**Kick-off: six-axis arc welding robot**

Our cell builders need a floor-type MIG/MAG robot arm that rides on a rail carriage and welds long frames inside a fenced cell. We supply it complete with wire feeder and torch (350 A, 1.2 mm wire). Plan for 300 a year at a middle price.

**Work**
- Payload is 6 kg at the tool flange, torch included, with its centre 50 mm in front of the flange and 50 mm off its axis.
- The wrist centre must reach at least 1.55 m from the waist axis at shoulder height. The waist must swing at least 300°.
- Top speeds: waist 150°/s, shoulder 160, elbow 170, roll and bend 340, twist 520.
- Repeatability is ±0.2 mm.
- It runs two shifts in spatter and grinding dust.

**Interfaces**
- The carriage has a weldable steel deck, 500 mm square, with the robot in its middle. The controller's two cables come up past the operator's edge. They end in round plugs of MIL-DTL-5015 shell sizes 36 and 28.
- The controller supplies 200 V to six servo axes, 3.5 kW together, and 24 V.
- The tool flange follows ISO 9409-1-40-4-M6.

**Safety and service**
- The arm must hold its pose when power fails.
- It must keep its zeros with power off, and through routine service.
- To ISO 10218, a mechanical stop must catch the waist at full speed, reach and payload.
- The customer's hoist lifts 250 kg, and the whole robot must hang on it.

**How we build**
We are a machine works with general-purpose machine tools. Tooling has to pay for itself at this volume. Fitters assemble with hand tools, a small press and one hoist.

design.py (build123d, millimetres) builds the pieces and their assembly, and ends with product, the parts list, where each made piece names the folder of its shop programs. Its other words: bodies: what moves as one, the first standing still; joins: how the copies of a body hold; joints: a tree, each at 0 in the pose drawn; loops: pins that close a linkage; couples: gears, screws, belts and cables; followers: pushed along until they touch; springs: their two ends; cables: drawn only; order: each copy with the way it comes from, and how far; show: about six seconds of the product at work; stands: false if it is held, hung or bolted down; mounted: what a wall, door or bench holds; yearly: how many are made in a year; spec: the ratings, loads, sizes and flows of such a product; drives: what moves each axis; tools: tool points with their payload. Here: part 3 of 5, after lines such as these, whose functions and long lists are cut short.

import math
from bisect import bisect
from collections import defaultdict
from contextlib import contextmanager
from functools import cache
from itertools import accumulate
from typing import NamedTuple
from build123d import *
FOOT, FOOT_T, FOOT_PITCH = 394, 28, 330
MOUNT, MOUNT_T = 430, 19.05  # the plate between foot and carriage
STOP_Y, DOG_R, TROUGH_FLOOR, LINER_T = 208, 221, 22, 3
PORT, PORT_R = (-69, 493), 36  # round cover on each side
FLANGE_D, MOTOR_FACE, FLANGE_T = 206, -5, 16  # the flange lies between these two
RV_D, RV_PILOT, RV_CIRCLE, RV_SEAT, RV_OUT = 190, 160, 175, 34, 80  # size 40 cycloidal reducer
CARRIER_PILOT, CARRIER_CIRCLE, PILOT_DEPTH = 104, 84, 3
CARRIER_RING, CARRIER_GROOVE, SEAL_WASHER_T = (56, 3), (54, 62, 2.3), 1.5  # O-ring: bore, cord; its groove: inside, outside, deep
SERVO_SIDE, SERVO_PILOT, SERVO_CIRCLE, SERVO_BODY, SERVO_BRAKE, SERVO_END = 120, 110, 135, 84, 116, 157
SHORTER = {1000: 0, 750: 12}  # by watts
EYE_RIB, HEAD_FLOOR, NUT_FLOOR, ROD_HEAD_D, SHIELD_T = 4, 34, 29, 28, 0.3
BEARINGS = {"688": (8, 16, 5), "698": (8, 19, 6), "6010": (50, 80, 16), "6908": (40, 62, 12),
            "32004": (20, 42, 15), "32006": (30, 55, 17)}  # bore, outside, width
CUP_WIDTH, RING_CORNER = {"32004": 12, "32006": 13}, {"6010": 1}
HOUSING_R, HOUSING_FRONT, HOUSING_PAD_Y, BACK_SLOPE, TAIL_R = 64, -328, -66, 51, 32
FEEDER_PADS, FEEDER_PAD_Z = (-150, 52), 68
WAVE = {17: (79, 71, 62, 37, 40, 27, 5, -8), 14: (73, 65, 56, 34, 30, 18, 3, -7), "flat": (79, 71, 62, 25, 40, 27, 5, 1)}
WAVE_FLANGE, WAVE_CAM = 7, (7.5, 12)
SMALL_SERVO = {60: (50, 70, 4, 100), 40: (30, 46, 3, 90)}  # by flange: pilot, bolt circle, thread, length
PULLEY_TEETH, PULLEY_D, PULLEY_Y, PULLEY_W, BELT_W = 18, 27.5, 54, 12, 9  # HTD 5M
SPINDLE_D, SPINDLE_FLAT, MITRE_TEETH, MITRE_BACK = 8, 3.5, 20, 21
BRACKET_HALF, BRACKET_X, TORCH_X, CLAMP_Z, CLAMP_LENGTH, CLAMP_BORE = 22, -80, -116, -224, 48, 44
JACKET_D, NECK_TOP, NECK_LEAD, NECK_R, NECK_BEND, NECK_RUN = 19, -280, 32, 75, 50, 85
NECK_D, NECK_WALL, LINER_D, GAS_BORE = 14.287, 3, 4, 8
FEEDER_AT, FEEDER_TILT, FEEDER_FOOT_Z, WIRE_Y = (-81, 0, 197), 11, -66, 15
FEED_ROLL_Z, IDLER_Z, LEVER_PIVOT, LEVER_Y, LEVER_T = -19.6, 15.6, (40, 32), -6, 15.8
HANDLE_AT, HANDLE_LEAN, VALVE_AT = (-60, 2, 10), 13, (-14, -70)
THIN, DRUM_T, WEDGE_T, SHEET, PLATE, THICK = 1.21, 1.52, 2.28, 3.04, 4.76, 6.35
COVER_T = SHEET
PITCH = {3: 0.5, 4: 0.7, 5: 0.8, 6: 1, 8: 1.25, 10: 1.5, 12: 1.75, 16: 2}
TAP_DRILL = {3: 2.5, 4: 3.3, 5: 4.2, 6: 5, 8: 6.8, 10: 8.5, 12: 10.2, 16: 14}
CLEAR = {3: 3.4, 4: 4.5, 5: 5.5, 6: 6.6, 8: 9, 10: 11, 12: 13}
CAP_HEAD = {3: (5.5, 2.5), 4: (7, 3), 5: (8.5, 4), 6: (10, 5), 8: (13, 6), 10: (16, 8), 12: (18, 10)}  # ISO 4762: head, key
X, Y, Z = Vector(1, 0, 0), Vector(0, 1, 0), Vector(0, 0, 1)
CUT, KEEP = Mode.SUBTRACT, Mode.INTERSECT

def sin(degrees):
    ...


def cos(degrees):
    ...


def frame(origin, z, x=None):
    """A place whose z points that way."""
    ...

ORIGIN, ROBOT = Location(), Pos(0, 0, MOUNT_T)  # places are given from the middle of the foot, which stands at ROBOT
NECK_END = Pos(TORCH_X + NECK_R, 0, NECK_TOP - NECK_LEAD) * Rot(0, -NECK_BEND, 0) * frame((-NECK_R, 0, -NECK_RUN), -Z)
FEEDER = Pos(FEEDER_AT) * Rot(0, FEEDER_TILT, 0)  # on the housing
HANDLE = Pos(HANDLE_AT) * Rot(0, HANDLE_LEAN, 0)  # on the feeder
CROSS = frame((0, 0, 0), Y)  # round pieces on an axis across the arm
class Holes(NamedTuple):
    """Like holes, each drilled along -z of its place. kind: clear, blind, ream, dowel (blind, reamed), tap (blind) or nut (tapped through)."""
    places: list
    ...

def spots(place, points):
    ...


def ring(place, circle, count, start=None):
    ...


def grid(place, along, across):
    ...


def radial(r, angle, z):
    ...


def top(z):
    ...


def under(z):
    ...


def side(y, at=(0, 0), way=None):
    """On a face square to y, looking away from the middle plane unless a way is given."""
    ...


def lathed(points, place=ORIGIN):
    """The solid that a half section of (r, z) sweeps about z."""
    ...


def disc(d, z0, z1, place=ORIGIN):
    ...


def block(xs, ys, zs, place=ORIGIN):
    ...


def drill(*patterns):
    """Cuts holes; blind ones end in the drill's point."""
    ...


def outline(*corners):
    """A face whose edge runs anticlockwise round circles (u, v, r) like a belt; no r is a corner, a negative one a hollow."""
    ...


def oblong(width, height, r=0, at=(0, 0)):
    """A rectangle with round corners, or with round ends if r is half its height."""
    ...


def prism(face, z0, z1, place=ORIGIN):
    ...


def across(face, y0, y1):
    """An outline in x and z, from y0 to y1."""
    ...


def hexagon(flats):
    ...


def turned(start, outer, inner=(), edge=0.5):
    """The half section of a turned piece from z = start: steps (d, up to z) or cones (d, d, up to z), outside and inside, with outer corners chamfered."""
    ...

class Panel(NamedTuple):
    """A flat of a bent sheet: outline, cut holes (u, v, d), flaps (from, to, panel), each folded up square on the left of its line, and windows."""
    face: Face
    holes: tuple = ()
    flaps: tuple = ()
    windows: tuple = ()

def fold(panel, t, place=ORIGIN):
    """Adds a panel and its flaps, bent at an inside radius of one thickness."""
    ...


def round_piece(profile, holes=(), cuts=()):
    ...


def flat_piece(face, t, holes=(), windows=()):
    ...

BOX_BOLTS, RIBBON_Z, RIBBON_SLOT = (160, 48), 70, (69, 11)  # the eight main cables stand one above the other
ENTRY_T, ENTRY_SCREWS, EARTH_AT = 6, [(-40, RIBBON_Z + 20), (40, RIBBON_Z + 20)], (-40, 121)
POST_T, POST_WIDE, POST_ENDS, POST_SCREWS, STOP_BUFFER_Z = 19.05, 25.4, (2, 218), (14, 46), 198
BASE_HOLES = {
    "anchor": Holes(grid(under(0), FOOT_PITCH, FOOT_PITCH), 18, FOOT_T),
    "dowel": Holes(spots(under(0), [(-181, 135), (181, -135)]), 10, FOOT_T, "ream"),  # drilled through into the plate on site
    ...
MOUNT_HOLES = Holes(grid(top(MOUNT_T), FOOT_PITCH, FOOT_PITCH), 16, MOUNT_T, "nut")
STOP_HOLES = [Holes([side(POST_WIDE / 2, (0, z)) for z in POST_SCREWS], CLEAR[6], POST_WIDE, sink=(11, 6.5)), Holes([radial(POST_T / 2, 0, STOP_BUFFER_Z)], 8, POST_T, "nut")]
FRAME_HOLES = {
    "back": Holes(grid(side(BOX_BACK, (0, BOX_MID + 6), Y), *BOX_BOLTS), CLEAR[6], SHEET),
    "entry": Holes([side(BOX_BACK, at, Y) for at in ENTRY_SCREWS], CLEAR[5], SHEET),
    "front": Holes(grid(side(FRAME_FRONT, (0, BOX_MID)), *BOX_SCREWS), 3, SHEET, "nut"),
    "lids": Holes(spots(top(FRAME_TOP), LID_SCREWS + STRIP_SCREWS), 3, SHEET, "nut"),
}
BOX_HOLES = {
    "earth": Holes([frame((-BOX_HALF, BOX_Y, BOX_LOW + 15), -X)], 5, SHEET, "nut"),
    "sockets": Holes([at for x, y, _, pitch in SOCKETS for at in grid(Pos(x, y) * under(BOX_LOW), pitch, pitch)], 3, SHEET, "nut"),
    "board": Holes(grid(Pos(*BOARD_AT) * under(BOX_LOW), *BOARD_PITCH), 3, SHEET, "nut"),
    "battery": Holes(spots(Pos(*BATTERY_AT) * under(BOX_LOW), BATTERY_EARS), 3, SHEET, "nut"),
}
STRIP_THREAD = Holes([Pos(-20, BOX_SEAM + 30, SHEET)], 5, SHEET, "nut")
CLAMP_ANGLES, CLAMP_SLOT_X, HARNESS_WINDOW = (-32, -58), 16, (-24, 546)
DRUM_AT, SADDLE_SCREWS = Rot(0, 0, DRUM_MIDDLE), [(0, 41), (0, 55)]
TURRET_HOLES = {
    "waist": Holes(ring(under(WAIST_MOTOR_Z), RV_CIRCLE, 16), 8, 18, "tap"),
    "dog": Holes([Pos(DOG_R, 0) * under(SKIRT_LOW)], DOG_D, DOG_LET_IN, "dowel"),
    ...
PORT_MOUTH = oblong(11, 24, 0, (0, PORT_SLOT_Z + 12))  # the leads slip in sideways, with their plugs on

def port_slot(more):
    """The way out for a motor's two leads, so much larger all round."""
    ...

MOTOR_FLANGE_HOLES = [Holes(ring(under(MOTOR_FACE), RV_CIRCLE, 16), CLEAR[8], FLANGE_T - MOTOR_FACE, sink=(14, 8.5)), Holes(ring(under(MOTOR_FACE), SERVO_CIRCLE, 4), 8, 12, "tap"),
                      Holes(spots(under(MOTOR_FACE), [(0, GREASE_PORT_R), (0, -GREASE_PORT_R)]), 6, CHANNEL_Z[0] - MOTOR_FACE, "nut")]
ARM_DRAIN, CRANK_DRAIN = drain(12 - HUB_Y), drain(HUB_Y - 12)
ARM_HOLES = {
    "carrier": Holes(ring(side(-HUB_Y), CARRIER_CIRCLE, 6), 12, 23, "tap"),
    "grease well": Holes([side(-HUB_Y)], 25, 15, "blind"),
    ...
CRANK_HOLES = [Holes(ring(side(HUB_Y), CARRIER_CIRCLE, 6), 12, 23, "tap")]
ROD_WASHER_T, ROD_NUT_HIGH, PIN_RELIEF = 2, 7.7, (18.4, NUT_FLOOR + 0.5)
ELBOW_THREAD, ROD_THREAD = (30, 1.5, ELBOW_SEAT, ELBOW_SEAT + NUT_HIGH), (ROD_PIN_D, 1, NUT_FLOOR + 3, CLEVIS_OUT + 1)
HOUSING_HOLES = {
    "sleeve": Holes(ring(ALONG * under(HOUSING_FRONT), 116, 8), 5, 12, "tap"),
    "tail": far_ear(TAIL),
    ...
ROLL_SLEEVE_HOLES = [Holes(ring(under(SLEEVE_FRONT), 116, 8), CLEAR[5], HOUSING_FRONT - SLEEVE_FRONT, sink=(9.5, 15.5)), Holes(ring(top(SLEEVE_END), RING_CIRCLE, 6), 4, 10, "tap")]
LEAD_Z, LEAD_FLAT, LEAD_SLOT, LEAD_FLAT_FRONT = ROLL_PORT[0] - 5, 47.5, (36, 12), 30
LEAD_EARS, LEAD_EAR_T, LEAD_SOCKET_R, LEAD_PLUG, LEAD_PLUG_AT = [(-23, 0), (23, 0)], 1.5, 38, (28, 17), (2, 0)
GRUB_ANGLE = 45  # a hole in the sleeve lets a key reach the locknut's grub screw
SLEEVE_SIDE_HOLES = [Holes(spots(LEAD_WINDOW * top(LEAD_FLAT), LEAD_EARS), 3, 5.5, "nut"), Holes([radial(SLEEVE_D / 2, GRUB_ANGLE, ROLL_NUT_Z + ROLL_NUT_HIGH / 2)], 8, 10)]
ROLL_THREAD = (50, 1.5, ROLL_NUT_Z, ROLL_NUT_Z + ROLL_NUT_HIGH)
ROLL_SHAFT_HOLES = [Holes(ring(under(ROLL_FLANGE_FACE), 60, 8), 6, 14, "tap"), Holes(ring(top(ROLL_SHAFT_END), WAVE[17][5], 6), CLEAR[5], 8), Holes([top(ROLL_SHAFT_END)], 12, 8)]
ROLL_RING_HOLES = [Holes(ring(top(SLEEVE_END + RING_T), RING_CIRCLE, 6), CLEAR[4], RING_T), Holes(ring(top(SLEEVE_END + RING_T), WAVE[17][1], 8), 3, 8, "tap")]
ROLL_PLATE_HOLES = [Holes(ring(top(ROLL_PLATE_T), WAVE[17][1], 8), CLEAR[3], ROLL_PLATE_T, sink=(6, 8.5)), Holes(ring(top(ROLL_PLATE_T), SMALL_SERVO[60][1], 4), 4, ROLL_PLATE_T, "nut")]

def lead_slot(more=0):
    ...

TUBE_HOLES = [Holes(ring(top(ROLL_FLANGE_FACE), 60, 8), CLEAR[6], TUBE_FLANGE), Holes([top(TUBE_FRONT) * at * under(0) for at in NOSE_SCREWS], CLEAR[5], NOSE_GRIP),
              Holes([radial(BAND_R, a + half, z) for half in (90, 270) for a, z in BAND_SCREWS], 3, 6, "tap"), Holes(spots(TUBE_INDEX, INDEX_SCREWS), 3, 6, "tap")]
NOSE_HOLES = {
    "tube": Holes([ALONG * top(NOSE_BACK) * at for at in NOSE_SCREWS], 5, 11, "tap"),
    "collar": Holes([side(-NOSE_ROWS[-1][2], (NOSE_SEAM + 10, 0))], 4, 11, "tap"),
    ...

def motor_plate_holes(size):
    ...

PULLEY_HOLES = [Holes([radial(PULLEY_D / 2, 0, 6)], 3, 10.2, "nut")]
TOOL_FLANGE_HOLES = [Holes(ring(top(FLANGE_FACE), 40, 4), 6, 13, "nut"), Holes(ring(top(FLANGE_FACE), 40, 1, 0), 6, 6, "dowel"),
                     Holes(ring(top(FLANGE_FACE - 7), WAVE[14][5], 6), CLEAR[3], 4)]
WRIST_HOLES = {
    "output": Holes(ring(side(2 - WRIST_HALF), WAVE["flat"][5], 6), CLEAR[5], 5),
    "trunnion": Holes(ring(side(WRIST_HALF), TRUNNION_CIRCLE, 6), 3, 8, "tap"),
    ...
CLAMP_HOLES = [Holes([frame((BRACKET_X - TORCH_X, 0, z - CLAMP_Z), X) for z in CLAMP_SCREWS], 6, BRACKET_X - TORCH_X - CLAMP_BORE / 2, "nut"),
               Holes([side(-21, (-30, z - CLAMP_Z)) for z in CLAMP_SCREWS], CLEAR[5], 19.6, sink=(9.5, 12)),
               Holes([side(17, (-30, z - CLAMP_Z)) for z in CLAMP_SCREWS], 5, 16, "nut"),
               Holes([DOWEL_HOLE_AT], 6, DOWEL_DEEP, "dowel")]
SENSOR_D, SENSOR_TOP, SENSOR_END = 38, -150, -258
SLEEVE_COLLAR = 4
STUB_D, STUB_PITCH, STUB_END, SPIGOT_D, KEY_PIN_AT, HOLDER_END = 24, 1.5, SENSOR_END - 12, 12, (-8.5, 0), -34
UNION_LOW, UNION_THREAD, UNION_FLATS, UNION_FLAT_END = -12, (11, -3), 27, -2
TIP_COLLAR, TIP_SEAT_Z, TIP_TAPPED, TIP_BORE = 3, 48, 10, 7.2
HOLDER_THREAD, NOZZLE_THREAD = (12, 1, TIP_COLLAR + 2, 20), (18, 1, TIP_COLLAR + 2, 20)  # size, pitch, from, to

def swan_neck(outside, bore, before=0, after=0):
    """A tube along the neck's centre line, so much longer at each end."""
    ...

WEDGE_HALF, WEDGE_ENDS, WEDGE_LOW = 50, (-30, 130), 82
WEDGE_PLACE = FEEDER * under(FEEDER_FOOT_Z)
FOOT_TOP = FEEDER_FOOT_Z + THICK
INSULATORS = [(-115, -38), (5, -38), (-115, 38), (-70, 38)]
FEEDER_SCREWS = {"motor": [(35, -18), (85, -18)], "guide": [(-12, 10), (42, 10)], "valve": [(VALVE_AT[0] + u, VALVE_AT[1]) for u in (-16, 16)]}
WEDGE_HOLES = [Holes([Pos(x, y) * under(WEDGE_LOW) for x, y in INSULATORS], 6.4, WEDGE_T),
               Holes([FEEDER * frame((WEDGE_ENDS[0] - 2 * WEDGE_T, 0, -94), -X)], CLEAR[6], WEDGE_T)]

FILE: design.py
def wedge_panels():
    """Seen from below: the top, its front, and two sides whose feet turn inward."""
    (x0, x1), half, bend = WEDGE_ENDS, WEDGE_HALF - 2 * WEDGE_T, 2 * WEDGE_T
    length = x1 - x0
    front, back = (((FEEDER * Pos(x, 0, FEEDER_FOOT_Z - bend)).position.Z - WEDGE_LOW - bend) / cos(FEEDER_TILT) for x in WEDGE_ENDS)

    def wall(a, b, holes=(), footless=0):
        run = math.hypot(length, front - back) * (1 - footless)
        foot = ((footless * length, a + footless * (b - a)), (length, b), Panel(oblong(run, 15, 0, (run / 2, 7.5))))
        return Panel(outline((0, 0), (length, 0), (length, b), (0, a)), holes, (foot,))
    flaps = (((x0, -half + 1), (x0, half - 1), Panel(oblong(2 * half - 2, front, 0, (half - 1, front / 2)))),
             ((x0, half), (x1, half), wall(front, back, [(*WEDGE_PLUG, 26)])), ((x1, -half), (x0, -half), wall(back, front, footless=0.55)))
    return Panel(oblong(length, 2 * half, 0, ((x0 + x1) / 2, 0)), [(x, -y, CLEAR[6]) for x, y in FEEDER_SCREWS["motor"] + FEEDER_SCREWS["guide"]], flaps)


WEDGE_PLUG = (24, 21)
FEEDER_WINDOW = oblong(144, 50, 10, (-45, 0))  # under the bracket


def make_feeder_bracket():
    with BuildPart() as bracket:
        fold(wedge_panels(), WEDGE_T, WEDGE_PLACE)
        drill(*WEDGE_HOLES)
    return bracket.part


def make_feeder_plate():
    pads = Holes(spots(top(PLATE), [(x, y) for x in FEEDER_PADS for y in (-36, 36)]), CLEAR[6], PLATE)
    return flat_piece(oblong(232, 96, 5, (sum(FEEDER_PADS) / 2, 0)), PLATE, [pads, Holes(spots(top(PLATE), INSULATORS), 8.2, PLATE)], [FEEDER_WINDOW])


def make_feeder_foot():
    face = outline((-132, 2, 4), (-56, -10, -8), (-40, -80, 6), (14, -80, 6), (28, -58, -6), (128, -46, 6), (128, 40, 6), (-34, 40, 6), (-132, 28, 4))
    holes = [Holes(spots(top(THICK), FEEDER_SCREWS["motor"] + FEEDER_SCREWS["guide"]), CLEAR[6], THICK), Holes(spots(top(THICK), FEEDER_SCREWS["valve"]), CLEAR[5], THICK)]
    return flat_piece(face, THICK, holes)


INSULATOR = turned(-PLATE + 0.2, [(8, 0), (18, WEDGE_LOW - FEEDER_PAD_Z - PLATE)], [(CLEAR[5], WEDGE_LOW - FEEDER_PAD_Z - PLATE)], 0.3)
INSULATING_WASHER = turned(0, [(18, 3)], [(CLEAR[5], 3)], 0.3)
# Guide block, lever and the roll's hub are of laminate: only wire, rolls and the covered power clamp are at welding voltage.
GUIDE_T, GUIDE_TOP, GUIDE_ENDS, POST_TOP, PLUG_PIN = 31, 10, (-112, 56), 16, 12
GUIDE_FAR = LEVER_Y + GUIDE_T
BOLT_D, BOLT_PIVOT, BOLT_EYE_R, BOLT_LENGTH, LEVER_NOSE = 6, 6, 7, 80, (19, 28)  # DIN 444 eye bolt; pivot and nose along the handle


def by_handle(u, s, r=0):
    """A circle of an outline, so far beside and along the handle's axis."""
    at = (HANDLE * Pos(u, 0, s)).position
    return at.X, at.Z, r


GUIDE_FACE = outline((GUIDE_ENDS[0], FOOT_TOP), (GUIDE_ENDS[1], FOOT_TOP), (GUIDE_ENDS[1], GUIDE_TOP), (26, GUIDE_TOP), (14, -30, -12), (-14, -30, -12), (-26, GUIDE_TOP - 2),
                     (-43, GUIDE_TOP + 5, -7), by_handle(0, BOLT_PIVOT, 8), (-74, -42, -7), (-81, POST_TOP), (GUIDE_ENDS[0], POST_TOP))
EYE_SLOT, FORK_SLOT = oblong(32, 9.2, 4.6, (-58, HANDLE_AT[1])), oblong(40, 9, 4.5, (-69, HANDLE_AT[1]))
POWER_AT, POWER_SIZE, POWER_Y, POWER_T, POWER_SLIT = (-96, -8), (22, 36), 1, 24.5, 2
POWER_FACE, POWER_POCKET = (oblong(POWER_SIZE[0] + more, POWER_SIZE[1] + more, 4, POWER_AT) for more in (0, 0.2))
PINCH_AT, LUG_DROOP, TERMINAL_SCREWS = (POWER_AT[0], -16), 25, [(POWER_AT[0] + u, -42) for u in (-8, 8)]
WELD_TERMINAL = side(POWER_Y + POWER_T, PINCH_AT) * Rot(0, 0, LUG_DROOP)
POWER_HOLES = [Holes([frame((POWER_AT[0] - POWER_SIZE[0] / 2, WIRE_Y, 0), -X)], PLUG_PIN, POWER_SIZE[0], "ream"), Holes([WELD_TERMINAL], CLEAR[8], POWER_Y + POWER_T - WIRE_Y),
               Holes([side(POWER_Y, PINCH_AT, -Y)], 8, WIRE_Y - POWER_Y - POWER_SLIT / 2, "nut")]
TERMINAL_FACE, TERMINAL_T, TERMINAL_DEEP = oblong(30, 64, 4, (POWER_AT[0], -16)), 18, 15
TERMINAL_ROOMS = [oblong(24, 38, 4.5, POWER_AT), oblong(40, 17, 4.5, (14, 0)).moved(Pos(PINCH_AT) * Rot(0, 0, -LUG_DROOP))]
TERMINAL_HOLES = [Holes([side(GUIDE_FAR, at, -Y) for at in TERMINAL_SCREWS], CLEAR[4], TERMINAL_T)]
GUIDE_HOLES = [Holes([Pos(x, y) * under(FOOT_TOP) for x, y in FEEDER_SCREWS["guide"]], 6, 13, "tap"), Holes([side(GUIDE_FAR, by_handle(0, BOLT_PIVOT))], BOLT_D, GUIDE_T, "ream"),
               Holes([frame((GUIDE_ENDS[0], WIRE_Y, 0), -X)], PLUG_PIN + 0.2, 86), Holes([frame((GUIDE_ENDS[1], WIRE_Y, 0), X)], 10, 30, "nut"),
               Holes([side(GUIDE_FAR, at) for at in TERMINAL_SCREWS], 4, 13, "tap")]
# The lever's tail stops on the guide block when it is thrown open. The crest of its forked nose lies past the bolt, which so stays in until it is pulled out.
LEVER_FACE = outline((0, IDLER_Z, 11), (*LEVER_PIVOT, 9), (52.6, 50, 4), by_handle(12, LEVER_NOSE[1] + 8, -8), by_handle(-6, LEVER_NOSE[1]), by_handle(-11, LEVER_NOSE[1] - 4),
                     by_handle(-11, LEVER_NOSE[0]))
LEVER_HOLES = [Holes([side(LEVER_Y + LEVER_T, LEVER_PIVOT)], 8, LEVER_T, "ream"), Holes([side(LEVER_Y + LEVER_T, (0, IDLER_Z))], 8, LEVER_T, "nut")]
# A 60 degree groove for 1.2 wire. The roll sits against its hub, and the hub against the shaft's shoulder: either way round, the groove is on the wire's line
FEED_ROLL = turned(-6, [(40, -0.93), (40, 37.65, -0.25), (37.65, 0.25), (37.65, 40, 0.93), (40, 6)], [(22, 6)], 0.3)
HUB_ENDS, HUB_KEY, HUB_KEY_TOP = (-18, 8), 4, 7.5  # DIN 6885 key 4 x 4 x 14
KEYWAY, KEYWAY_LENGTH = oblong(10, HUB_KEY, HUB_KEY / 2, (HUB_KEY_TOP - 2.8, 0)), 16
FEED_HUB = turned(HUB_ENDS[0], [(37, -6), (21.96, HUB_ENDS[1])], [(12, HUB_ENDS[1])], 0.3)
FEED_ROLL_HOLES, FEED_HUB_HOLES = [Holes(ring(top(6), 30, 3), CLEAR[3], 12)], [Holes(ring(top(-6), 30, 3), 3, 9, "tap")]
SPRING_LENGTH, SPRING_FREE, SPRING_D, SPRING_WIRE = 38, 48, 13, 2  # 120 N, which the lever makes 290 N on the wire
# Swung out, the collar's tail drops 0.5 on to the bolt's eye, and the setting is kept
COLLAR_T = 2
THRUST_COLLAR = turned(BOLT_PIVOT + BOLT_EYE_R - LEVER_NOSE[1] + 0.5, [(8.6, 0), (16, COLLAR_T), (8.6, COLLAR_T + 6)], [(6.2, COLLAR_T + 6)], 0.3)
HANDLE_LENGTH, HANDLE_CUP, FLUTES, FLUTE_D, FLUTE_R, FLUTE_LENGTH = 63, 10, 10, 6.35, 15, 25
PRESSURE_HANDLE = turned(0, [(16, 26, 12), (26, HANDLE_LENGTH - 3), (26, 22, HANDLE_LENGTH)], [(SPRING_D + 0.5, HANDLE_CUP), (BOLT_D, 34), (TAP_DRILL[BOLT_D], 38), (0, HANDLE_LENGTH)])


def make_insulator():
    return round_piece(INSULATOR)


def make_insulating_washer():
    return round_piece(INSULATING_WASHER)


def profiled(face, y, t, holes, cuts):
    with BuildPart() as piece:
        with BuildSketch(Plane.XZ.offset(-y)):
            add(face)
        extrude(amount=-t)
        for cut in cuts:
            add(cut, mode=CUT)
        drill(*holes)
    return piece.part


def make_guide_block():
    return profiled(GUIDE_FACE, LEVER_Y, GUIDE_T, GUIDE_HOLES, [prism(EYE_SLOT, GUIDE_TOP - 2, 30), across(POWER_POCKET, POWER_Y, GUIDE_FAR)])


def make_power_clamp():
    """One screw closes it round the torch's power pin and holds the welding cable's lug"""
    return profiled(POWER_FACE, POWER_Y, POWER_T, POWER_HOLES, [block((GUIDE_ENDS[0], 0), (WIRE_Y - POWER_SLIT / 2, WIRE_Y + POWER_SLIT / 2), (-POWER_SIZE[1], 0))])


def make_terminal_cover():
    return profiled(TERMINAL_FACE, GUIDE_FAR, TERMINAL_T, TERMINAL_HOLES, [across(room, GUIDE_FAR, GUIDE_FAR + TERMINAL_DEEP) for room in TERMINAL_ROOMS])


def make_pressure_lever():
    return profiled(LEVER_FACE, LEVER_Y, LEVER_T, LEVER_HOLES, [prism(FORK_SLOT, 0, 60)])


def make_feed_roll():
    return round_piece(FEED_ROLL, FEED_ROLL_HOLES)


def make_feed_hub():
    return round_piece(FEED_HUB, FEED_HUB_HOLES, [prism(KEYWAY, HUB_ENDS[0], HUB_ENDS[0] + KEYWAY_LENGTH)])


def make_thrust_collar():
    return round_piece(THRUST_COLLAR)


def make_pressure_spring():
    return round_piece(turned(0, [(SPRING_D, SPRING_LENGTH)], [(SPRING_D - 2 * SPRING_WIRE, SPRING_LENGTH)], 0))


def make_pressure_handle():
    return round_piece(PRESSURE_HANDLE, cuts=[[disc(FLUTE_D, -FLUTE_LENGTH, 0, at) for at in ring(top(HANDLE_LENGTH), 2 * FLUTE_R, FLUTES, 0)]])


# ================================================================ Bought parts
def built(*solids, less=(), holes=()):
    with BuildPart() as piece:
        for solid in solids:
            add(solid)
        for solid in less:
            add(solid, mode=CUT)
        drill(*holes)
    return piece.part


def stepped(start, outer, inner=(), place=ORIGIN, edge=0):
    return lathed(turned(start, outer, inner, edge), place)


def cap_screw(d, length):
    head, key = CAP_HEAD[d]
    return built(lathed([(0, -length), (d / 2 - 0.4, -length), (d / 2, 0.4 - length), (d / 2, 0), (head / 2, 0), (head / 2, 0.9 * d), (head / 2 - 0.1 * d, d), (0, d)]),
                 less=[prism(hexagon(key), 0.45 * d, d)])


def button_screw(d, length):
    r, high = {3: 2.85, 4: 3.8, 5: 4.75, 6: 5.25}[d], 0.55 * d
    return built(lathed([(0, -length), (d / 2 - 0.4, -length), (d / 2, 0.4 - length), (d / 2, 0), (r, 0), (r, 0.15 * high), (0.9 * r, 0.4 * high), (0.5 * r, high), (0, high)]),
                 less=[prism(hexagon({3: 2, 4: 2.5, 5: 3, 6: 4}[d]), 0.4 * high, high)])


def set_screw(d, length):
    return built(stepped(-length, [(d, 0)], edge=0.4), less=[prism(hexagon(d / 2), -d / 2, 0)])


def bearing_ring(size, outer):
    bore, outside, width = BEARINGS[size]
    play = (0.015 if size in CUP_WIDTH else 0.03) * outer
    low, high = (bore + share * (outside - bore) + 2 * play for share in (0.32, 0.75))
    if size in CUP_WIDTH:  # the cone with its rollers and cage, which stands out of the narrower cup
        race = [(high - 6, high, CUP_WIDTH[size])]
        steps = ([(outside, CUP_WIDTH[size])], race) if outer else (race + [(high, width - 1.5), (low + 2, width)], [(bore, width)])
    else:  # the inner ring with its balls
        race = [(low, 0.25 * width - play), (high, 0.75 * width + play), (low, width)]
        steps = ([(outside, width)], race) if outer else (race, [(bore, width)])
    return built(stepped(0, *steps, edge=RING_CORNER.get(size, 0.2)))


def bearing_shield(size):
    """A steel dish that is clamped on the cone's face; it clears the cage, and its rim runs on the cup's face."""
    (bore, outside, width), rim = BEARINGS[size], CUP_WIDTH[size] + 0.03
    return built(stepped(rim, [(outside - 2, width + SHIELD_T)], [(outside - 2 - 2 * SHIELD_T, width), (bore + 0.1, width + SHIELD_T)]))


def locknut(d, outside, high):
    return built(stepped(0, [(outside, high)], [(d, high)], edge=0.5), less=[[block((outside / 2 - 2, outside), (-2.5, 2.5), (0, high), Rot(0, 0, a)) for a in range(0, 360, 90)]])


def grub_nut(d, outside, high):
    """A grub screw in its rim locks it."""
    at = radial(outside / 2, GRUB_ANGLE, high / 2)
    return built(locknut(d, outside, high), less=[disc(6, -0.5, 1, at), prism(hexagon(3), -3, 0, at)])


def friction_nut(d, outside, high):
    """A spring ring in its crown grips the thread, so a socket on its face is all that it needs."""
    return built(locknut(d, outside, high - 1.7), stepped(high - 2, [(outside - 5, high)], [(d + 4, high - 1), (d, high - 0.6), (d + 4, high)]))


def notched(width, notch):
    """A motor's square body, with its corners taken out for the screws."""
    h = width / 2
    quarter = [(h, notch - 2), (notch + 3, notch), (notch, notch + 3), (notch - 2, h)]
    return outline(*[(u * cos(a) - v * sin(a), u * sin(a) + v * cos(a)) for a in range(0, 360, 90) for u, v in quarter])


def reducer_case():
    return built(stepped(12.2, [(RV_PILOT - 0.04, FLANGE_T), (RV_D, RV_SEAT), (RV_PILOT - 0.04, 72)], [(134.1, 30), (146.1, 60), (134.1, 72)]),
                 holes=[Holes(ring(top(RV_SEAT), RV_CIRCLE, 16), CLEAR[8], RV_SEAT - FLANGE_T)])


def reducer_carrier():
    return built(stepped(14, [(134, 30.05), (146, 59.95), (134, RV_OUT - PILOT_DEPTH - 0.5), (CARRIER_PILOT - 0.04, RV_OUT)], [(34.2, 44.1), (24.2, 62), (10, RV_OUT)]),
                 holes=[Holes(ring(under(14), CARRIER_CIRCLE, 6), CLEAR[12], RV_OUT - 14, sink=(20, 16 + SEAL_WASHER_T))])


SERVO_SHAFT = 42
SERVO_KEY, SHAFT_THREAD = block((7.5, 13.5), (-3, 3), (14, 40)), Holes([top(SERVO_SHAFT)], 6, 15, "nut")


def reducer_input_gear():
    return built(stepped(8, [(34, 44), (24, 60)], [(22.04, SERVO_SHAFT + MOTOR_FACE), (CLEAR[6], 50), (11, 60)]), less=[block((7.5, 13.7), (-3, 3), (8, 36))])


def servo_frame(less):
    flange = prism(oblong(SERVO_SIDE, SERVO_SIDE), -12, 0) & disc(154, -12, 0)
    return built(flange, disc(SERVO_PILOT - 0.04, 0, 4), prism(notched(SERVO_SIDE - 4, 38), less - SERVO_BODY, -12),
                 less=[stepped(less - SERVO_BODY, [(22.1, less - 76), (61, -16), (22.1, 4)])], holes=[Holes(ring(top(0), SERVO_CIRCLE, 4), CLEAR[8], 12)])


def servo_rotor(less):
    return built(stepped(less - 140, [(50, less - 138), (12, less - 106), (80, less - 100), (22, less - 75.9), (60, -16.1), (22, SERVO_SHAFT)]),
                 SERVO_KEY, holes=[SHAFT_THREAD])  # code disc, brake disc, magnets


SERVO_POWER, SERVO_SIGNAL = (-22, -47, -SERVO_BRAKE - 12), (8, -49, -SERVO_BRAKE - 26)


def servo_brake(less):
    return built(prism(notched(SERVO_SIDE - 4, 38), -SERVO_BRAKE, -SERVO_BODY, top(less)), disc(16, 0, 13, top(less) * Pos(SERVO_POWER)),
                 [disc(7, 0, 3, at) - prism(hexagon(3), 1, 3, at) for at in ring(under(less - SERVO_BRAKE), 98, 4)],
                 less=[stepped(-SERVO_BRAKE, [(13, -106.3), (82, -99.7), (23, -SERVO_BODY)], place=top(less))])


def servo_encoder(less):
    return built(stepped(-SERVO_END, [(80, 86, 3 - SERVO_END), (86, -SERVO_BRAKE)], place=top(less)), disc(14, 0, 11, top(less) * frame(SERVO_SIGNAL, Y)),
                 less=[disc(60, -144, -SERVO_BRAKE, top(less))])


def small_servo(size, part):
    pilot, circle, thread, length = SMALL_SERVO[size]
    brake, encoder, body = -0.54 * length, -0.78 * length, notched(size, circle * cos(45) / 2 - thread - 1.5)
    if part == "frame":
        return built(prism(oblong(size, size, 3), -6, 0), disc(pilot - 0.04, 0, 3), prism(body, brake, -6),
                     less=[stepped(brake, [(8.1, brake + 5), (size / 2 + 1, -8), (8.1, 3)])], holes=[Holes(ring(top(0), circle, 4), CLEAR[thread], 6)])
    if part == "rotor":
        return built(stepped(8 - length, [(20, 9 - length), (6, encoder + 5), (size / 2, encoder + 8), (SPINDLE_D, brake + 5.1), (size / 2, -8.1), (SPINDLE_D, 20)]),
                     less=[block((SPINDLE_FLAT, 6), (-5, 5), (5, 20))])
    if part == "brake":
        return built(prism(body, encoder, brake), less=[stepped(encoder, [(7, encoder + 4.7), (size / 2 + 2, encoder + 8.3), (9, brake)])])
    return built(stepped(-length, [(size * 0.65, encoder)], edge=1), less=[disc(22, 5 - length, encoder)])


def wave_threads(size):
    return Holes(ring(top(WAVE[size][3]), WAVE[size][5], 6), WAVE[size][6], 9, "nut")


def wave_screw(size):
    return Holes([radial(8, 0, WAVE[size][7] + 4)], 3, 4.3, "nut")


def wave_unit(size, part):
    (flange, circle, body, length, out, *_, hub), end = WAVE[size], WAVE_CAM[1] + 0.5
    if part == "case":
        return built(stepped(0, [(flange - 0.03, WAVE_FLANGE), (body - 0.03, length - 3)], [(out + 0.1, length - 13), (out + 8.1, length - 6), (out + 0.1, length - 3)]),
                     holes=[Holes(ring(under(0), circle, 8), CLEAR[3], WAVE_FLANGE)])
    if part == "flexspline":
        hollow = [(out - 2, end), (16, end + 5), (13, end + 7)] if size == "flat" else [(out - 2, length - 12)]
        return built(stepped(3, [(out, length - 12.95), (out + 8, length - 6.05), (out - 0.03, length)], hollow + [(0, length)]), holes=[wave_threads(size)])
    return built(stepped(hub, [(10.4, hub + 0.5), (16, WAVE_CAM[0]), (out - 2.2, WAVE_CAM[1]), (10.4, end)], [(SPINDLE_D + 0.01, end)]), holes=[wave_screw(size)])


MITRE_SCREW = Holes([radial(8, 0, 15.5)], 3, 4.3, "nut")


def mitre_gear():
    """Module 1; its apex is the origin."""
    r = MITRE_TEETH / 2
    at = lambda up, half, k: ((r + up * cos(45)) * k, half * k, (r - up * cos(45)) * k)
    flank = [(-1.5, 0.9), (-0.5, 0.84), (0, 0.73), (0.5, 0.55), (1, 0.3)]
    tooth = Solid.make_loft([Wire.make_polygon([at(u, h, k) for u, h in flank] + [at(u, -h, k) for u, h in flank[::-1]]) for k in (0.72, 0.995)], True)
    hub = lathed([(4, 7.6), at(-1.25, 0, 0.7)[::2], at(-1.25, 0, 1)[::2], (8, 12), (8, MITRE_BACK - 1), (5, MITRE_BACK - 1), (5, MITRE_BACK), (4, MITRE_BACK)])
    return built(hub, [tooth.moved(Rot(0, 0, (k + 0.25) * 360 / MITRE_TEETH)) for k in range(MITRE_TEETH)], holes=[MITRE_SCREW])


def belt(centres):
    """Its teeth are drawn on the free spans only"""
    r = PULLEY_D / 2
    loop = lambda radius: prism(outline((0, 0, radius), (centres, 0, radius)), -BELT_W / 2, BELT_W / 2)
    return built(loop(r + 1.7) - loop(r), [disc(3, -BELT_W / 2, BELT_W / 2, Pos(x, s * (r - 0.5))) for x in range(15, centres - 10, 5) for s in (-1, 1)])


FEED_SHAFT, FEED_DISC, FEED_TIES = side(0, (0, FEED_ROLL_Z), Y), side(0, (110, 13), -Y), [(0, -27), (0, 27)]
FEED_MOTOR_THREADS = [Holes([Pos(x, y) * under(FOOT_TOP) for x, y in FEEDER_SCREWS["motor"]], 6, 14, "nut"), Holes([side(LEVER_Y - 0.2, LEVER_PIVOT, Y)], 6, 13, "nut"),
                      Holes(spots(FEED_DISC * top(50), FEED_TIES), 4, 11, "nut")]

def feed_gear_case():
    case = across(outline((-2, 13, 53), (110, 13, 53)), -50, LEVER_Y - 0.2)
    return built(case.fillet(4, case.faces().sort_by(Axis.Y)[0].edges()), block((20, 100), (-44, LEVER_Y - 0.2), (FOOT_TOP, -30)), disc(30, 0, 5, side(-50, (-2, 13))),
                 across(outline((-22, 58), (-11, 58), (-13, 79), (-17, 79)), -48, -12),
                 less=[stepped(-40, [(12.1, -30), (32, -20), (16.1, 0)], place=FEED_SHAFT)], holes=FEED_MOTOR_THREADS)


def feed_motor():
    caps = [disc(d, 90, 95 + high, FEED_DISC * Pos(u, v)) for u, v, d, high in ((0, 0, 44, 2), (0, 27, 22, 8), (0, -27, 22, 8), (-23, 0, 14, 6), (0, 0, 8, 4))]
    return built(stepped(50, [(140, 68), (140, 134, 72), (118, 112, 92), (112, 106, 95)], place=FEED_DISC), *caps,
                 holes=[Holes(spots(FEED_DISC * top(103), FEED_TIES), CLEAR[4], 53, sink=(9, 5))])


FEED_SHAFT_END = WIRE_Y + HUB_ENDS[1] - 0.5
FEED_SHAFT_THREAD = Holes([top(FEED_SHAFT_END)], 5, 12, "nut")


def feed_shaft():
    return built(stepped(-39, [(12, -29.9), (31, -20.1), (16, WIRE_Y + HUB_ENDS[0]), (11.98, FEED_SHAFT_END)]),
                 block((4, HUB_KEY_TOP), (0.01 - HUB_KEY / 2, HUB_KEY / 2 - 0.01), (1, KEYWAY_LENGTH - 1), top(WIRE_Y + HUB_ENDS[0])), holes=[FEED_SHAFT_THREAD])


def eye_bolt():
    return built(disc(2 * BOLT_EYE_R, -4.5, 4.5, CROSS), stepped(4, [(BOLT_D, BOLT_LENGTH)], edge=0.5), less=[disc(BOLT_D + 0.03, -5, 5, CROSS)])


VALVE_THREADS = [Holes([Pos(x, y) * under(FOOT_TOP) for x, y in FEEDER_SCREWS["valve"]], 5, 9, "nut")]


def gas_valve():
    at = Pos(*VALVE_AT, FOOT_TOP)
    return built(block((-23, 23), (-10, 10), (0, 20), at), stepped(20, [(32, 50), (12, 54)], place=at, edge=1), disc(10, -34, 34, at * frame((0, 0, 14.5), X)), holes=VALVE_THREADS)


def torch_plug():
    """Two half shells, screwed together."""
    line, rows = frame((0, WIRE_Y, 0), X), ((-243, 32, 36), (-215, 36, 42), (-128, 36, 44), (-116, 28, 30))
    shells = lambda less: Solid.make_loft([oblong(w, h - less, 11).outer_wire().moved(line * top(x)) for x, w, h in rows], True)
    seam = block((-242, -117), (WIRE_Y - 0.5, WIRE_Y + 0.5), (-30, 30)) - shells(1.6)
    heads = [disc(6, -5, 1, at) - prism(hexagon(2.5), -0.5, 1, at) for at in (side(WIRE_Y - 18, (x, -10)) for x in (-229, -136))]
    return built(shells(0) - seam, heads, stepped(-116, [(22, GUIDE_ENDS[0]), (PLUG_PIN - 0.02, -30), (PLUG_PIN - 0.02, 4, -18)], place=line), less=[disc(2, -243, 0, line)])


def shock_sensor():
    outside = [(STUB_D, SENSOR_END), (36, 50, SENSOR_END + 10), (50, CLAMP_Z - SLEEVE_COLLAR), (SENSOR_D, SENSOR_TOP), (34, SENSOR_TOP + 12), (32, 26, SENSOR_TOP + 45)]
    return built(stepped(STUB_END, outside, [(SPIGOT_D, SENSOR_END), (GAS_BORE, SENSOR_TOP + 45)]), disc(2.99, STUB_END - 5, STUB_END, Pos(KEY_PIN_AT)),
                 block((-36, -15), (-11, 11), (CLAMP_Z - 24, CLAMP_Z - 5)))


def neck_liner():
    """Its pointed end sits in the contact tip's cone; the gas flows round it."""
    point = stepped(TIP_SEAT_Z - 8, [(LINER_D, 2.4, TIP_SEAT_Z - 6.4)], [(1.6, TIP_SEAT_Z - 6.4)], Pos(-TORCH_X, 0, -NECK_TOP) * NECK_END)
    return built(swan_neck(LINER_D, 1.6, SENSOR_TOP + 45 - NECK_TOP, TIP_SEAT_Z - 8), point)


def nozzle_bush():
    return built(stepped(-10, [(21, NOZZLE_THREAD[2]), (NOZZLE_THREAD[0], NOZZLE_THREAD[3])], [(17.6, TIP_COLLAR), (HOLDER_THREAD[0], NOZZLE_THREAD[3])], edge=0.3))


def panel_button(head):
    return built(stepped(-30, [(20, -14), (22, 0), *head], edge=0.5))


def grommet(hole, t, rim, bore):
    return built(stepped(-t - 2, [(hole, hole + 1.6, -t), (hole, 0), (rim, rim - 3, 3)], [(bore, 3)]))


def port_grommet():
    tongue = prism(PORT_MOUTH, 0, COVER_T) & disc(2 * PORT_R, 0, COVER_T)
    return built(*[prism(port_slot(more), z0, z1) for more, z0, z1 in ((0.75, -2, 0), (0, 0, COVER_T), (1.5, COVER_T, COVER_T + 1.5))], tongue, less=[prism(port_slot(-1.5), -3, 6)])


def entry_plate():
    return built(prism(oblong(96, 82, 8, (0, RIBBON_Z)), 0, ENTRY_T), less=[prism(oblong(*RIBBON_SLOT[::-1], 5, (0, RIBBON_Z)), 0, ENTRY_T)],
                 holes=[Holes(spots(top(ENTRY_T), ENTRY_SCREWS), CLEAR[5], ENTRY_T)])


def harness_clamp(slot, middle):
    return built(block((-8, 8), (-8, 8), (0, 8)), block((CLAMP_SLOT_X - 10, CLAMP_SLOT_X + 10), (-8, 8), (0, middle + slot / 2 + 5)),
                 less=[across(oblong(RIBBON_SLOT[1], slot, 5, (CLAMP_SLOT_X, middle)), -9, 9)], holes=[Holes([top(8)], CLEAR[6], 8)])


SADDLE_THREADS = Holes([at * under(0) for at in spots(ORIGIN, SADDLE_SCREWS)], 5, 15, "nut")


def ribbon_saddle():
    return built(block((-8, 8), (-39, 62), (0, 15)), less=[block((-9, 9), (-RIBBON_SLOT[0] / 2, RIBBON_SLOT[0] / 2), (0, RIBBON_SLOT[1]))], holes=[SADDLE_THREADS])


def cable_lug(d, t, barrel, length):
    """A ring for a screw of that size, with its barrel along x."""
    return built(prism(oblong(3.4 * d, 2 * d, d, (0.7 * d, 0)), 0, t), disc(barrel - 0.2, 1.6 * d, length, frame((0, 0, barrel / 2), X)), holes=[Holes([top(t)], CLEAR[d], t)])


def washer(bore, outside, t):
    return built(stepped(0, [(outside, t)], [(bore, t)]))


def hex_nut(d, flats, high):
    return built(prism(hexagon(flats), 0, high), less=[disc(d, 0, high)])


def socket(barrel, pitch):
    return built(prism(oblong(1.28 * pitch, 1.28 * pitch, 5), -3, 0), stepped(-22, [(barrel, 8)], [(barrel - 5, -8), (0, 8)]), holes=[Holes(grid(top(0), pitch, pitch), CLEAR[3], 3)])


def lead_plug_nose(more=0):
    return prism(oblong(LEAD_PLUG[0] - 2 + more, 9 + more, 3, LEAD_PLUG_AT), LEAD_FLAT - 5, LEAD_FLAT + LEAD_EAR_T)


def lead_socket():
    face = LEAD_FLAT + LEAD_EAR_T
    return built(prism(lead_slot(-0.1), LEAD_SOCKET_R, LEAD_FLAT), prism(oblong(math.dist(*LEAD_EARS) + 10, LEAD_PLUG[1] + 1, 6), LEAD_FLAT, face),
                 less=[lead_plug_nose(0.04)], holes=[Holes(spots(top(face), LEAD_EARS), CLEAR[3], LEAD_EAR_T)])


def lead_plug():
    return built(lead_plug_nose(), prism(oblong(*LEAD_PLUG, 6, LEAD_PLUG_AT), LEAD_FLAT + LEAD_EAR_T, -HOUSING_PAD_Y - 0.3))


def eared_block(length, width, high, pitch):
    return built(prism(oblong(length, width, 4), 0, high), prism(oblong(pitch + 10, 10, 5), 0, 3), holes=[Holes(spots(top(3), [(-pitch / 2, 0), (pitch / 2, 0)]), CLEAR[3], 3)])


# ================================================================ Putting it together
GREY, BLUE, BLACK = "#bfbdab paint", "#3d688a paint", "#1d1e21 paint"
CAST, BAR, STEEL, SHAFT_STEEL = "aluminium A356", "aluminium 6061-T6", "steel DC01", "alloy steel 42CrMo4"
MADE = {
    ("ductile iron", BLUE): ["Base"],
    ("ductile iron", GREY): ["Crank"],
    (CAST, GREY): ["Turret", "Lower arm", "Link rod", "Elbow housing", "Forearm tube", "Nose", "Side cover", "Wrist body"],
    (STEEL, BLUE): ["Base hatch", "Connector box", "Box frame", "Box lid", "Box top strip"],
    (STEEL, BLACK): ["Box front"],
    (STEEL, GREY): ["Turret port cover", "Turret hatch", "Index plate", "Roll port cover", "Button plate", "Back cover", "Band cover"],
    (STEEL, "zinc steel"): ["Feeder bracket", "Cable drum"],
    ("mild steel S235", "zinc steel"): ["Bend motor plate", "Twist motor plate"],
    (BAR, GREY): ["Motor flange", "Roll sleeve", "Twist carrier", "Wrist cap"],
    (BAR, BLACK): ["Elbow cap", "Rod cap", "Torch bracket", "Torch clamp", "Pressure handle"],
    (BAR, "aluminium"): ["Roll reducer ring", "Roll motor plate", "Pulley", "Bend input lid", "Feeder plate", "Feeder foot"],
    ("aluminium 7075-T6", "aluminium"): ["Roll shaft"],
    (SHAFT_STEEL, "steel"): ["Elbow pin", "Rod pin", "Elbow spacer", "Rod spacer", "Bend spindle", "Cross spindle", "Twist spindle", "Trunnion", "Tool flange", "Feed roll",
                             "Roll spacer", "Centring ring", "Thrust collar", "Waist dog", "Cone shim"],
    ("structural steel S355", BLUE): ["Waist stop"],
    ("PP", "white plastic"): ["Trough liner"],
    ("phenolic laminate", "#3a2c22 plastic"): ["Torch sleeve", "Insulator", "Insulating washer", "Guide block", "Pressure lever", "Feed hub", "Terminal cover"],
    ("brass C360", "brass"): ["Tip holder", "Torch holder", "Union nut", "Power clamp"],
    ("copper", "copper"): ["Torch neck"],
    ("copper", "nickel"): ["Gas nozzle"],
    ("mild steel S235", "#8d867e paint"): ["Mounting plate"],
    ("spring steel", "steel"): ["Pressure spring"],
    ("foam", "black rubber"): ["Side gasket", "Lid gasket", "Front gasket"],
    ("FR4", "green plastic"): ["Battery board"],
}
PIECES = {name: {"folder": name.lower().replace(" ", "_"), "material": material, "finish": finish} for (material, finish), names in MADE.items() for name in names}
BOUGHT, PLACES, BODIES, JOINS, ORDER = {}, defaultdict(list), defaultdict(list), [], [[]]


def point(place, *p):
    return [round(v, 3) for v in (place * Pos(*p or (0, 0, 0))).position]


def axis(place):
    return [round(v, 6) for v in place.z_axis.direction]


def thread(d, z0, z1, male=True, pitch=None, place=ORIGIN):
    return {"male": male, "d": d, "pitch": pitch or PITCH[d], "from": point(place, 0, 0, z0), "to": point(place, 0, 0, z1)}


def tapped(patterns):
    return [thread(h.d, 0, -h.depth, False, place=at) for h in patterns if h.kind in ("tap", "nut") for at in h.places]


for name, patterns in {"Mounting plate": [MOUNT_HOLES], "Base": BASE_HOLES.values(), "Connector box": BOX_HOLES.values(), "Turret": TURRET_HOLES.values(), "Motor flange": MOTOR_FLANGE_HOLES,
                       "Box top strip": [STRIP_THREAD], "Waist stop": STOP_HOLES, "Lower arm": [*ARM_HOLES.values(), *ARM_DRAIN], "Crank": CRANK_HOLES + CRANK_DRAIN,
                       "Elbow housing": HOUSING_HOLES.values(), "Roll sleeve": ROLL_SLEEVE_HOLES + SLEEVE_SIDE_HOLES, "Box frame": FRAME_HOLES.values(),
                       "Roll shaft": ROLL_SHAFT_HOLES, "Roll reducer ring": ROLL_RING_HOLES, "Roll motor plate": ROLL_PLATE_HOLES, "Forearm tube": TUBE_HOLES,
                       "Nose": NOSE_HOLES.values(), "Bend motor plate": motor_plate_holes(60), "Twist motor plate": motor_plate_holes(40), "Pulley": PULLEY_HOLES,
                       "Wrist body": WRIST_HOLES.values(), "Tool flange": TOOL_FLANGE_HOLES, "Torch clamp": CLAMP_HOLES,
                       "Guide block": GUIDE_HOLES, "Pressure lever": LEVER_HOLES, "Feed hub": FEED_HUB_HOLES, "Power clamp": POWER_HOLES, "Feeder bracket": WEDGE_HOLES}.items():
    PIECES[name]["threads"] = tapped(patterns)
for name, one in {"Union nut": thread(STUB_D, *UNION_THREAD, False, STUB_PITCH), "Tip holder": thread(6, TIP_SEAT_Z, TIP_SEAT_Z - TIP_TAPPED, False), "Pressure handle": thread(BOLT_D, HANDLE_CUP, 34, False),
                  "Gas nozzle": thread(NOZZLE_THREAD[0], NOZZLE_THREAD[2], 22, False, 1)}.items():
    PIECES[name]["threads"] = [one]
for name, (d, pitch, *ends) in {"Elbow pin": ELBOW_THREAD, "Rod pin": ROD_THREAD, "Roll shaft": ROLL_THREAD, "Tip holder": HOLDER_THREAD}.items():
    PIECES[name].setdefault("threads", []).append(thread(d, *ends, pitch=pitch))


def buy(name, sold_as, shape, finish=None, **facts):
    if name not in PIECES:
        PIECES[name], BOUGHT[name] = {"bought": sold_as, **({"finish": finish} if finish else {}), **facts}, shape
    return name


def copy_of(name, body, place):
    PLACES[name].append(place)
    BODIES[body].append(f"{name}-{len(PLACES[name])}")
    return BODIES[body][-1]


def step(copies, way, travel, then=()):
    """The next step of the order; the copies come from that way, or from the z of a place. then: further moves outward."""
    way = Vector(axis(way) if isinstance(way, Location) else way)
    route = {"path": [list(way * travel), *map(list, then)]} if then else {"from": list(way), "travel": travel}
    ORDER[-1].append({"put": copies, **(route if ORDER[-1] else {})})
    return copies


def fit(name, body, place, way=None, travel=60, join=None, then=()):
    one, = step([copy_of(name, body, place)], place if way is None else way, travel, then)
    if join:
        JOINS.append([one, *join])
    return one


@contextmanager
def aside(name, way, travel, then=()):
    ORDER.append([])
    yield
    steps = ORDER.pop()
    ORDER[-1].append({"group": name, "steps": steps})
    step(["@" + name], way, travel, then)


def screws(kind, d, length, body, places, lift=0, then=()):
    """Cap screws are class 12.9. All go in with medium threadlocker, which also seals the grease plugs."""
    standard, shape = {"Cap": ("ISO4762", cap_screw), "Button": ("ISO7380", button_screw), "Set": ("ISO4026", set_screw)}[kind]
    name = buy(f"{kind} screw M{d}x{length}", f"{standard} M{d}x{length}", lambda: shape(d, length), "blackened steel")
    return step([copy_of(name, body, at * top(lift)) for at in places], places[0], length + 2 - min(lift, 0), then)


def on(link, places):
    return [link * at for at in places]


def bearing(size, place, shaft, housing, way, pressed="both"):
    """shaft and housing: (body, copy) that each ring sits on."""
    sold_as = f"tapered roller bearing {size}" if len(size) == 5 else f"ball bearing {size}-2RS"
    rings = [copy_of(buy(f"Bearing {size} {part}", sold_as, lambda o=part == "outer": bearing_ring(size, o), "steel", material="bearing steel 100Cr6"), body, place)
             for part, (body, _) in (("inner", shaft), ("outer", housing))]
    JOINS.extend([ring_, mate, "press"] for ring_, (_, mate), part in zip(rings, (shaft, housing), ("inner", "outer")) if pressed in ("both", part))
    step(rings, way, 100)


def flipped(place):
    return place * under(0)


REDUCER = "cycloidal reducer size 40, 153:1, 412 N m, with main bearings and lip seal"  # the carrier's bolt circle is to order


def main_reducer(place, fixed, moving, way):
    parts = [("case", reducer_case, 3400, fixed), ("carrier", reducer_carrier, 5900, moving)]
    step([copy_of(buy(f"Reducer {part}", REDUCER, shape, "steel", grams=grams), body, place) for part, shape, grams, body in parts], way, 120)


def o_ring(bore, cord, place, way, body="turret"):
    fit(buy(f"O-ring {bore}", f"ORING {bore}x{cord}", lambda: built(Solid.make_torus((bore + cord) / 2, cord / 2))), body, place, way, 20)


def carrier_ring(drive, body):
    o_ring(*CARRIER_RING, drive * top(RV_OUT + CARRIER_GROOVE[2] / 2), flipped(drive), body)


def carrier_bolts(place, body):
    """With the O-ring round the well, the washers under their heads keep the grease off the carrier's seat."""
    heads = ring(place * under(30), CARRIER_CIRCLE, 6)
    washers("Seal washer", "seal washer for M12 socket screws, hardened steel with a bonded NBR lip", (12, 19, SEAL_WASHER_T), body, [at * top(-SEAL_WASHER_T) for at in heads],
            finish="zinc steel", material="steel C45")
    screws("Cap", 12, 70, body, heads)


def main_servo(name, watts, drive, rotor, travel):
    place, less = drive * top(MOTOR_FACE), SHORTER[watts]
    sold_as = f"AC servo motor {watts} W 200 V {watts / 314:.2f} N m, with shaft seal, 24 V brake and absolute encoder"
    parts = [("frame", servo_frame, "#8f8c88 paint", 3300 - 30 * less), ("rotor", servo_rotor, "steel", 1300 - 15 * less), ("brake", servo_brake, BLACK, 1000),
             ("encoder", servo_encoder, "black plastic", 300)]
    with aside(rotor.replace("rotor", "motor"), flipped(place), travel):
        step([copy_of(buy(f"{name} {part}", sold_as, lambda shape=shape: shape(less), finish, grams=grams, threads=tapped([SHAFT_THREAD] * (part == "rotor"))),
                      rotor if part == "rotor" else "turret", place) for part, shape, finish, grams in parts], place, 0)
        fit(buy("Reducer input gear", REDUCER, reducer_input_gear, "steel", grams=200), rotor, drive)
        screws("Cap", 6, 25, rotor, [drive * top(50)])
    screws("Cap", 8, 22, "turret", ring(place * under(-12), SERVO_CIRCLE, 4))


def wrist_servo(size, place, body, rotor):
    name, watts, weights = ("Wrist servo", 200, (700, 200, 400, 100)) if size == 60 else ("Twist servo", 100, (350, 100, 200, 50))
    sold_as = f"AC servo motor {watts} W 200 V {watts / 314:.2f} N m, with shaft seal, 24 V brake, absolute encoder and two leads with keyed plugs"  # short shaft 8 x 20 to order
    step([copy_of(buy(f"{name} {part}", sold_as, lambda part=part: small_servo(size, part), finish, grams=grams), rotor if part == "rotor" else body, place)
          for part, finish, grams in zip(("frame", "rotor", "brake", "encoder"), ("aluminium", "steel", BLACK, "black plastic"), weights)], flipped(place), 40)


def servo_screws(size, place, body, length):
    screws("Cap", SMALL_SERVO[size][2], length, body, ring(place * under(-6), SMALL_SERVO[size][1], 4))


WAVE_UNITS = {17: ("cup type size 17, 80:1, 22 N m", (390, 220, 70)), 14: ("cup type size 14, 50:1, 7 N m", (350, 130, 40)), "flat": ("short cup type size 17, 80:1, 15 N m", (280, 160, 40))}


def wave_part(size, part, body, place):
    kind, weights = WAVE_UNITS[size]
    threads = {"case": [], "flexspline": [wave_threads(size)], "generator": [wave_screw(size)]}
    return copy_of(buy(f"Wave {size} {part}", f"strain wave reducer unit, {kind}, with sealed crossed roller bearing", lambda: wave_unit(size, part), "steel",  # bolt holes to order
                       grams=weights[list(threads).index(part)], threads=tapped(threads[part])), body, place)


def generator(size, body, place, way):
    """It is fixed on its shaft's flat before it goes into the flexspline."""
    step([wave_part(size, "generator", body, place)], way, 30)
    screws("Set", 3, 4, body, on(place, wave_screw(size).places), -0.5)


def pulley(body, place, way):
    fit("Pulley", body, place, way, 20)
    screws("Set", 3, 8, body, [place * radial(SPINDLE_FLAT + 8, 0, 6)])


def mitre(body, place):
    fit(buy("Mitre gear", "mitre gear module 1, 20 teeth, bore 8, hardened", mitre_gear, "blackened steel", grams=16, threads=tapped([MITRE_SCREW])), body, place, flipped(place), 20)
    screws("Set", 3, 4, body, on(place, MITRE_SCREW.places), -0.5)


def lip_seal(bore, outside, width, body, place, way, housing):
    shape = lambda: built(stepped(0, [(outside, width)], [(outside - 4, width - 1.5), (bore, width)]))
    fit(buy(f"Lip seal {bore}", f"shaft seal {bore} x {outside} x {width} NBR", shape, "black rubber", material="rubber NBR"), body, place, way, 40, (housing, "press"))


def nut_on(pin_thread, outside, body, place):
    d, pitch, z, end = pin_thread
    high = end - z
    name = buy(f"Locknut M{d}", f"self-locking shaft nut KMK{d // 5} M{d}x{pitch}", lambda: grub_nut(d, outside, high), "steel", material="steel C45", threads=[thread(d, 0, high, False, pitch)])
    fit(name, body, place * top(z))


def rod_pivot(place, body, fork):
    """The pin slides through the cones and is pressed into the fork, which is warmed to 100 C, so that no ear stays sprung; then it is drawn tight and capped."""
    (d, pitch, *_), floor = ROD_THREAD, place * side(NUT_FLOOR)
    fit("Rod pin", body, place * CROSS, -Y, 90, (fork, "press"))
    washers("Pin washer", "support washer DIN 988 S 20 x 28 x 2", (d + 0.05, 28, ROD_WASHER_T), body, [floor], finish="steel", material="steel C45")
    fit(buy(f"Locknut M{d}", f"prevailing torque shaft nut M{d}x{pitch} with friction ring, U-nut FU04", lambda: friction_nut(d, 32, ROD_NUT_HIGH), "steel", material="steel C45",
            threads=[thread(d, 0, ROD_NUT_HIGH, False, pitch)]), body, floor * top(ROD_WASHER_T))
    for way in (-Y, Y):
        fit("Rod cap", body, place * side(0, way=way), join=(fork, "press"))


def eye_bearings(place, pin, eye):
    """Two taper bearings back to back, packed with grease behind their shields. A short mandrel keeps the stack together until the pin pushes it out."""
    shield = buy("Bearing shield", "Nilos ring 32004 XAV", lambda: bearing_shield("32004"), "zinc steel", material=STEEL)
    for way in (-Y, Y):
        out = place * side(0, way=way) * top(EYE_RIB / 2)
        bearing("32004", out, pin, eye, way, "outer")
        fit(shield, pin[0], out)
        if way == -Y:
            fit("Cone shim", pin[0], place * CROSS * top(-EYE_RIB / 2))
    fit("Rod spacer", pin[0], place * CROSS)


def washers(name, sold_as, sizes, body, places, **facts):
    step([copy_of(buy(name, sold_as, lambda: washer(*sizes), **facts), body, at) for at in places], places[0], 20)


def dowel(name, d, length, body, place, tight_in):
    fit(buy(name, f"ISO2338 {d}x{length}", lambda: built(stepped(0, [(d, length)], edge=d / 10))), body, place, travel=length + 5, join=(tight_in, "press"))


def buffer(name, d, high, stud, deep, finish, body, place, nose=8, grade=""):
    shape = lambda: built(stepped(-deep, [(stud, 0), (d, high - nose), (d, d * (1 - nose / 32), high)]))
    fit(buy(name, f"polyurethane buffer {d} x {high} with M{stud} stud{grade}", shape, finish, material="TPU", threads=[thread(stud, 0, -deep)]), body, place, travel=deep + 2)


def grease_pipe(length, body, place):
    """Its plug is taken out while fresh grease is pumped in at the nipple, on the reducer's other side."""
    shape = lambda: built(stepped(-6, [(6, 0), (8, length)], [(3.5, length - 9), (6, length)]))
    fit(buy(f"Grease pipe {length}", f"grease extension M6 x {length}", shape, "zinc steel", material="steel C45", threads=[thread(6, 0, -6), thread(6, length, length - 9, False)]),
        body, place, travel=length + 10)
    screws("Set", 6, 8, body, [place], length)


def cover(name, body, place, t, holes, d, length):
    fit(name, body, place)
    screws("Button", d, length, body, holes, t)


# ---------------------------------------------------------------- Base and connector box
fit("Mounting plate", "base", top(-MOUNT_T))
fit("Base", "base", ORIGIN)
for at in grid(top(FOOT_T), FOOT_PITCH, FOOT_PITCH):
    fit(buy("Anchor washer", "ISO7089 M16", lambda: washer(17, 30, 3)), "base", at)
    fit(buy("Anchor bolt", "ISO4017 M16x50", lambda: built(prism(hexagon(24), 0, 10), disc(16, -50, 0))), "base", at * top(3))
POST = Pos(0, STOP_Y + POST_WIDE / 2)
fit("Waist stop", "base", POST, Y)
screws("Cap", 6, 30, "base", on(POST, STOP_HOLES[0].places), -STOP_HOLES[0].sink[1])
for face in (ORIGIN, under(-POST_T)):
    buffer("Waist buffer", 40, 15, 8, 8, "#4b4034 plastic", "base", POST * STOP_HOLES[1].places[0] * face, nose=2, grade=", solid, 95 Shore A")
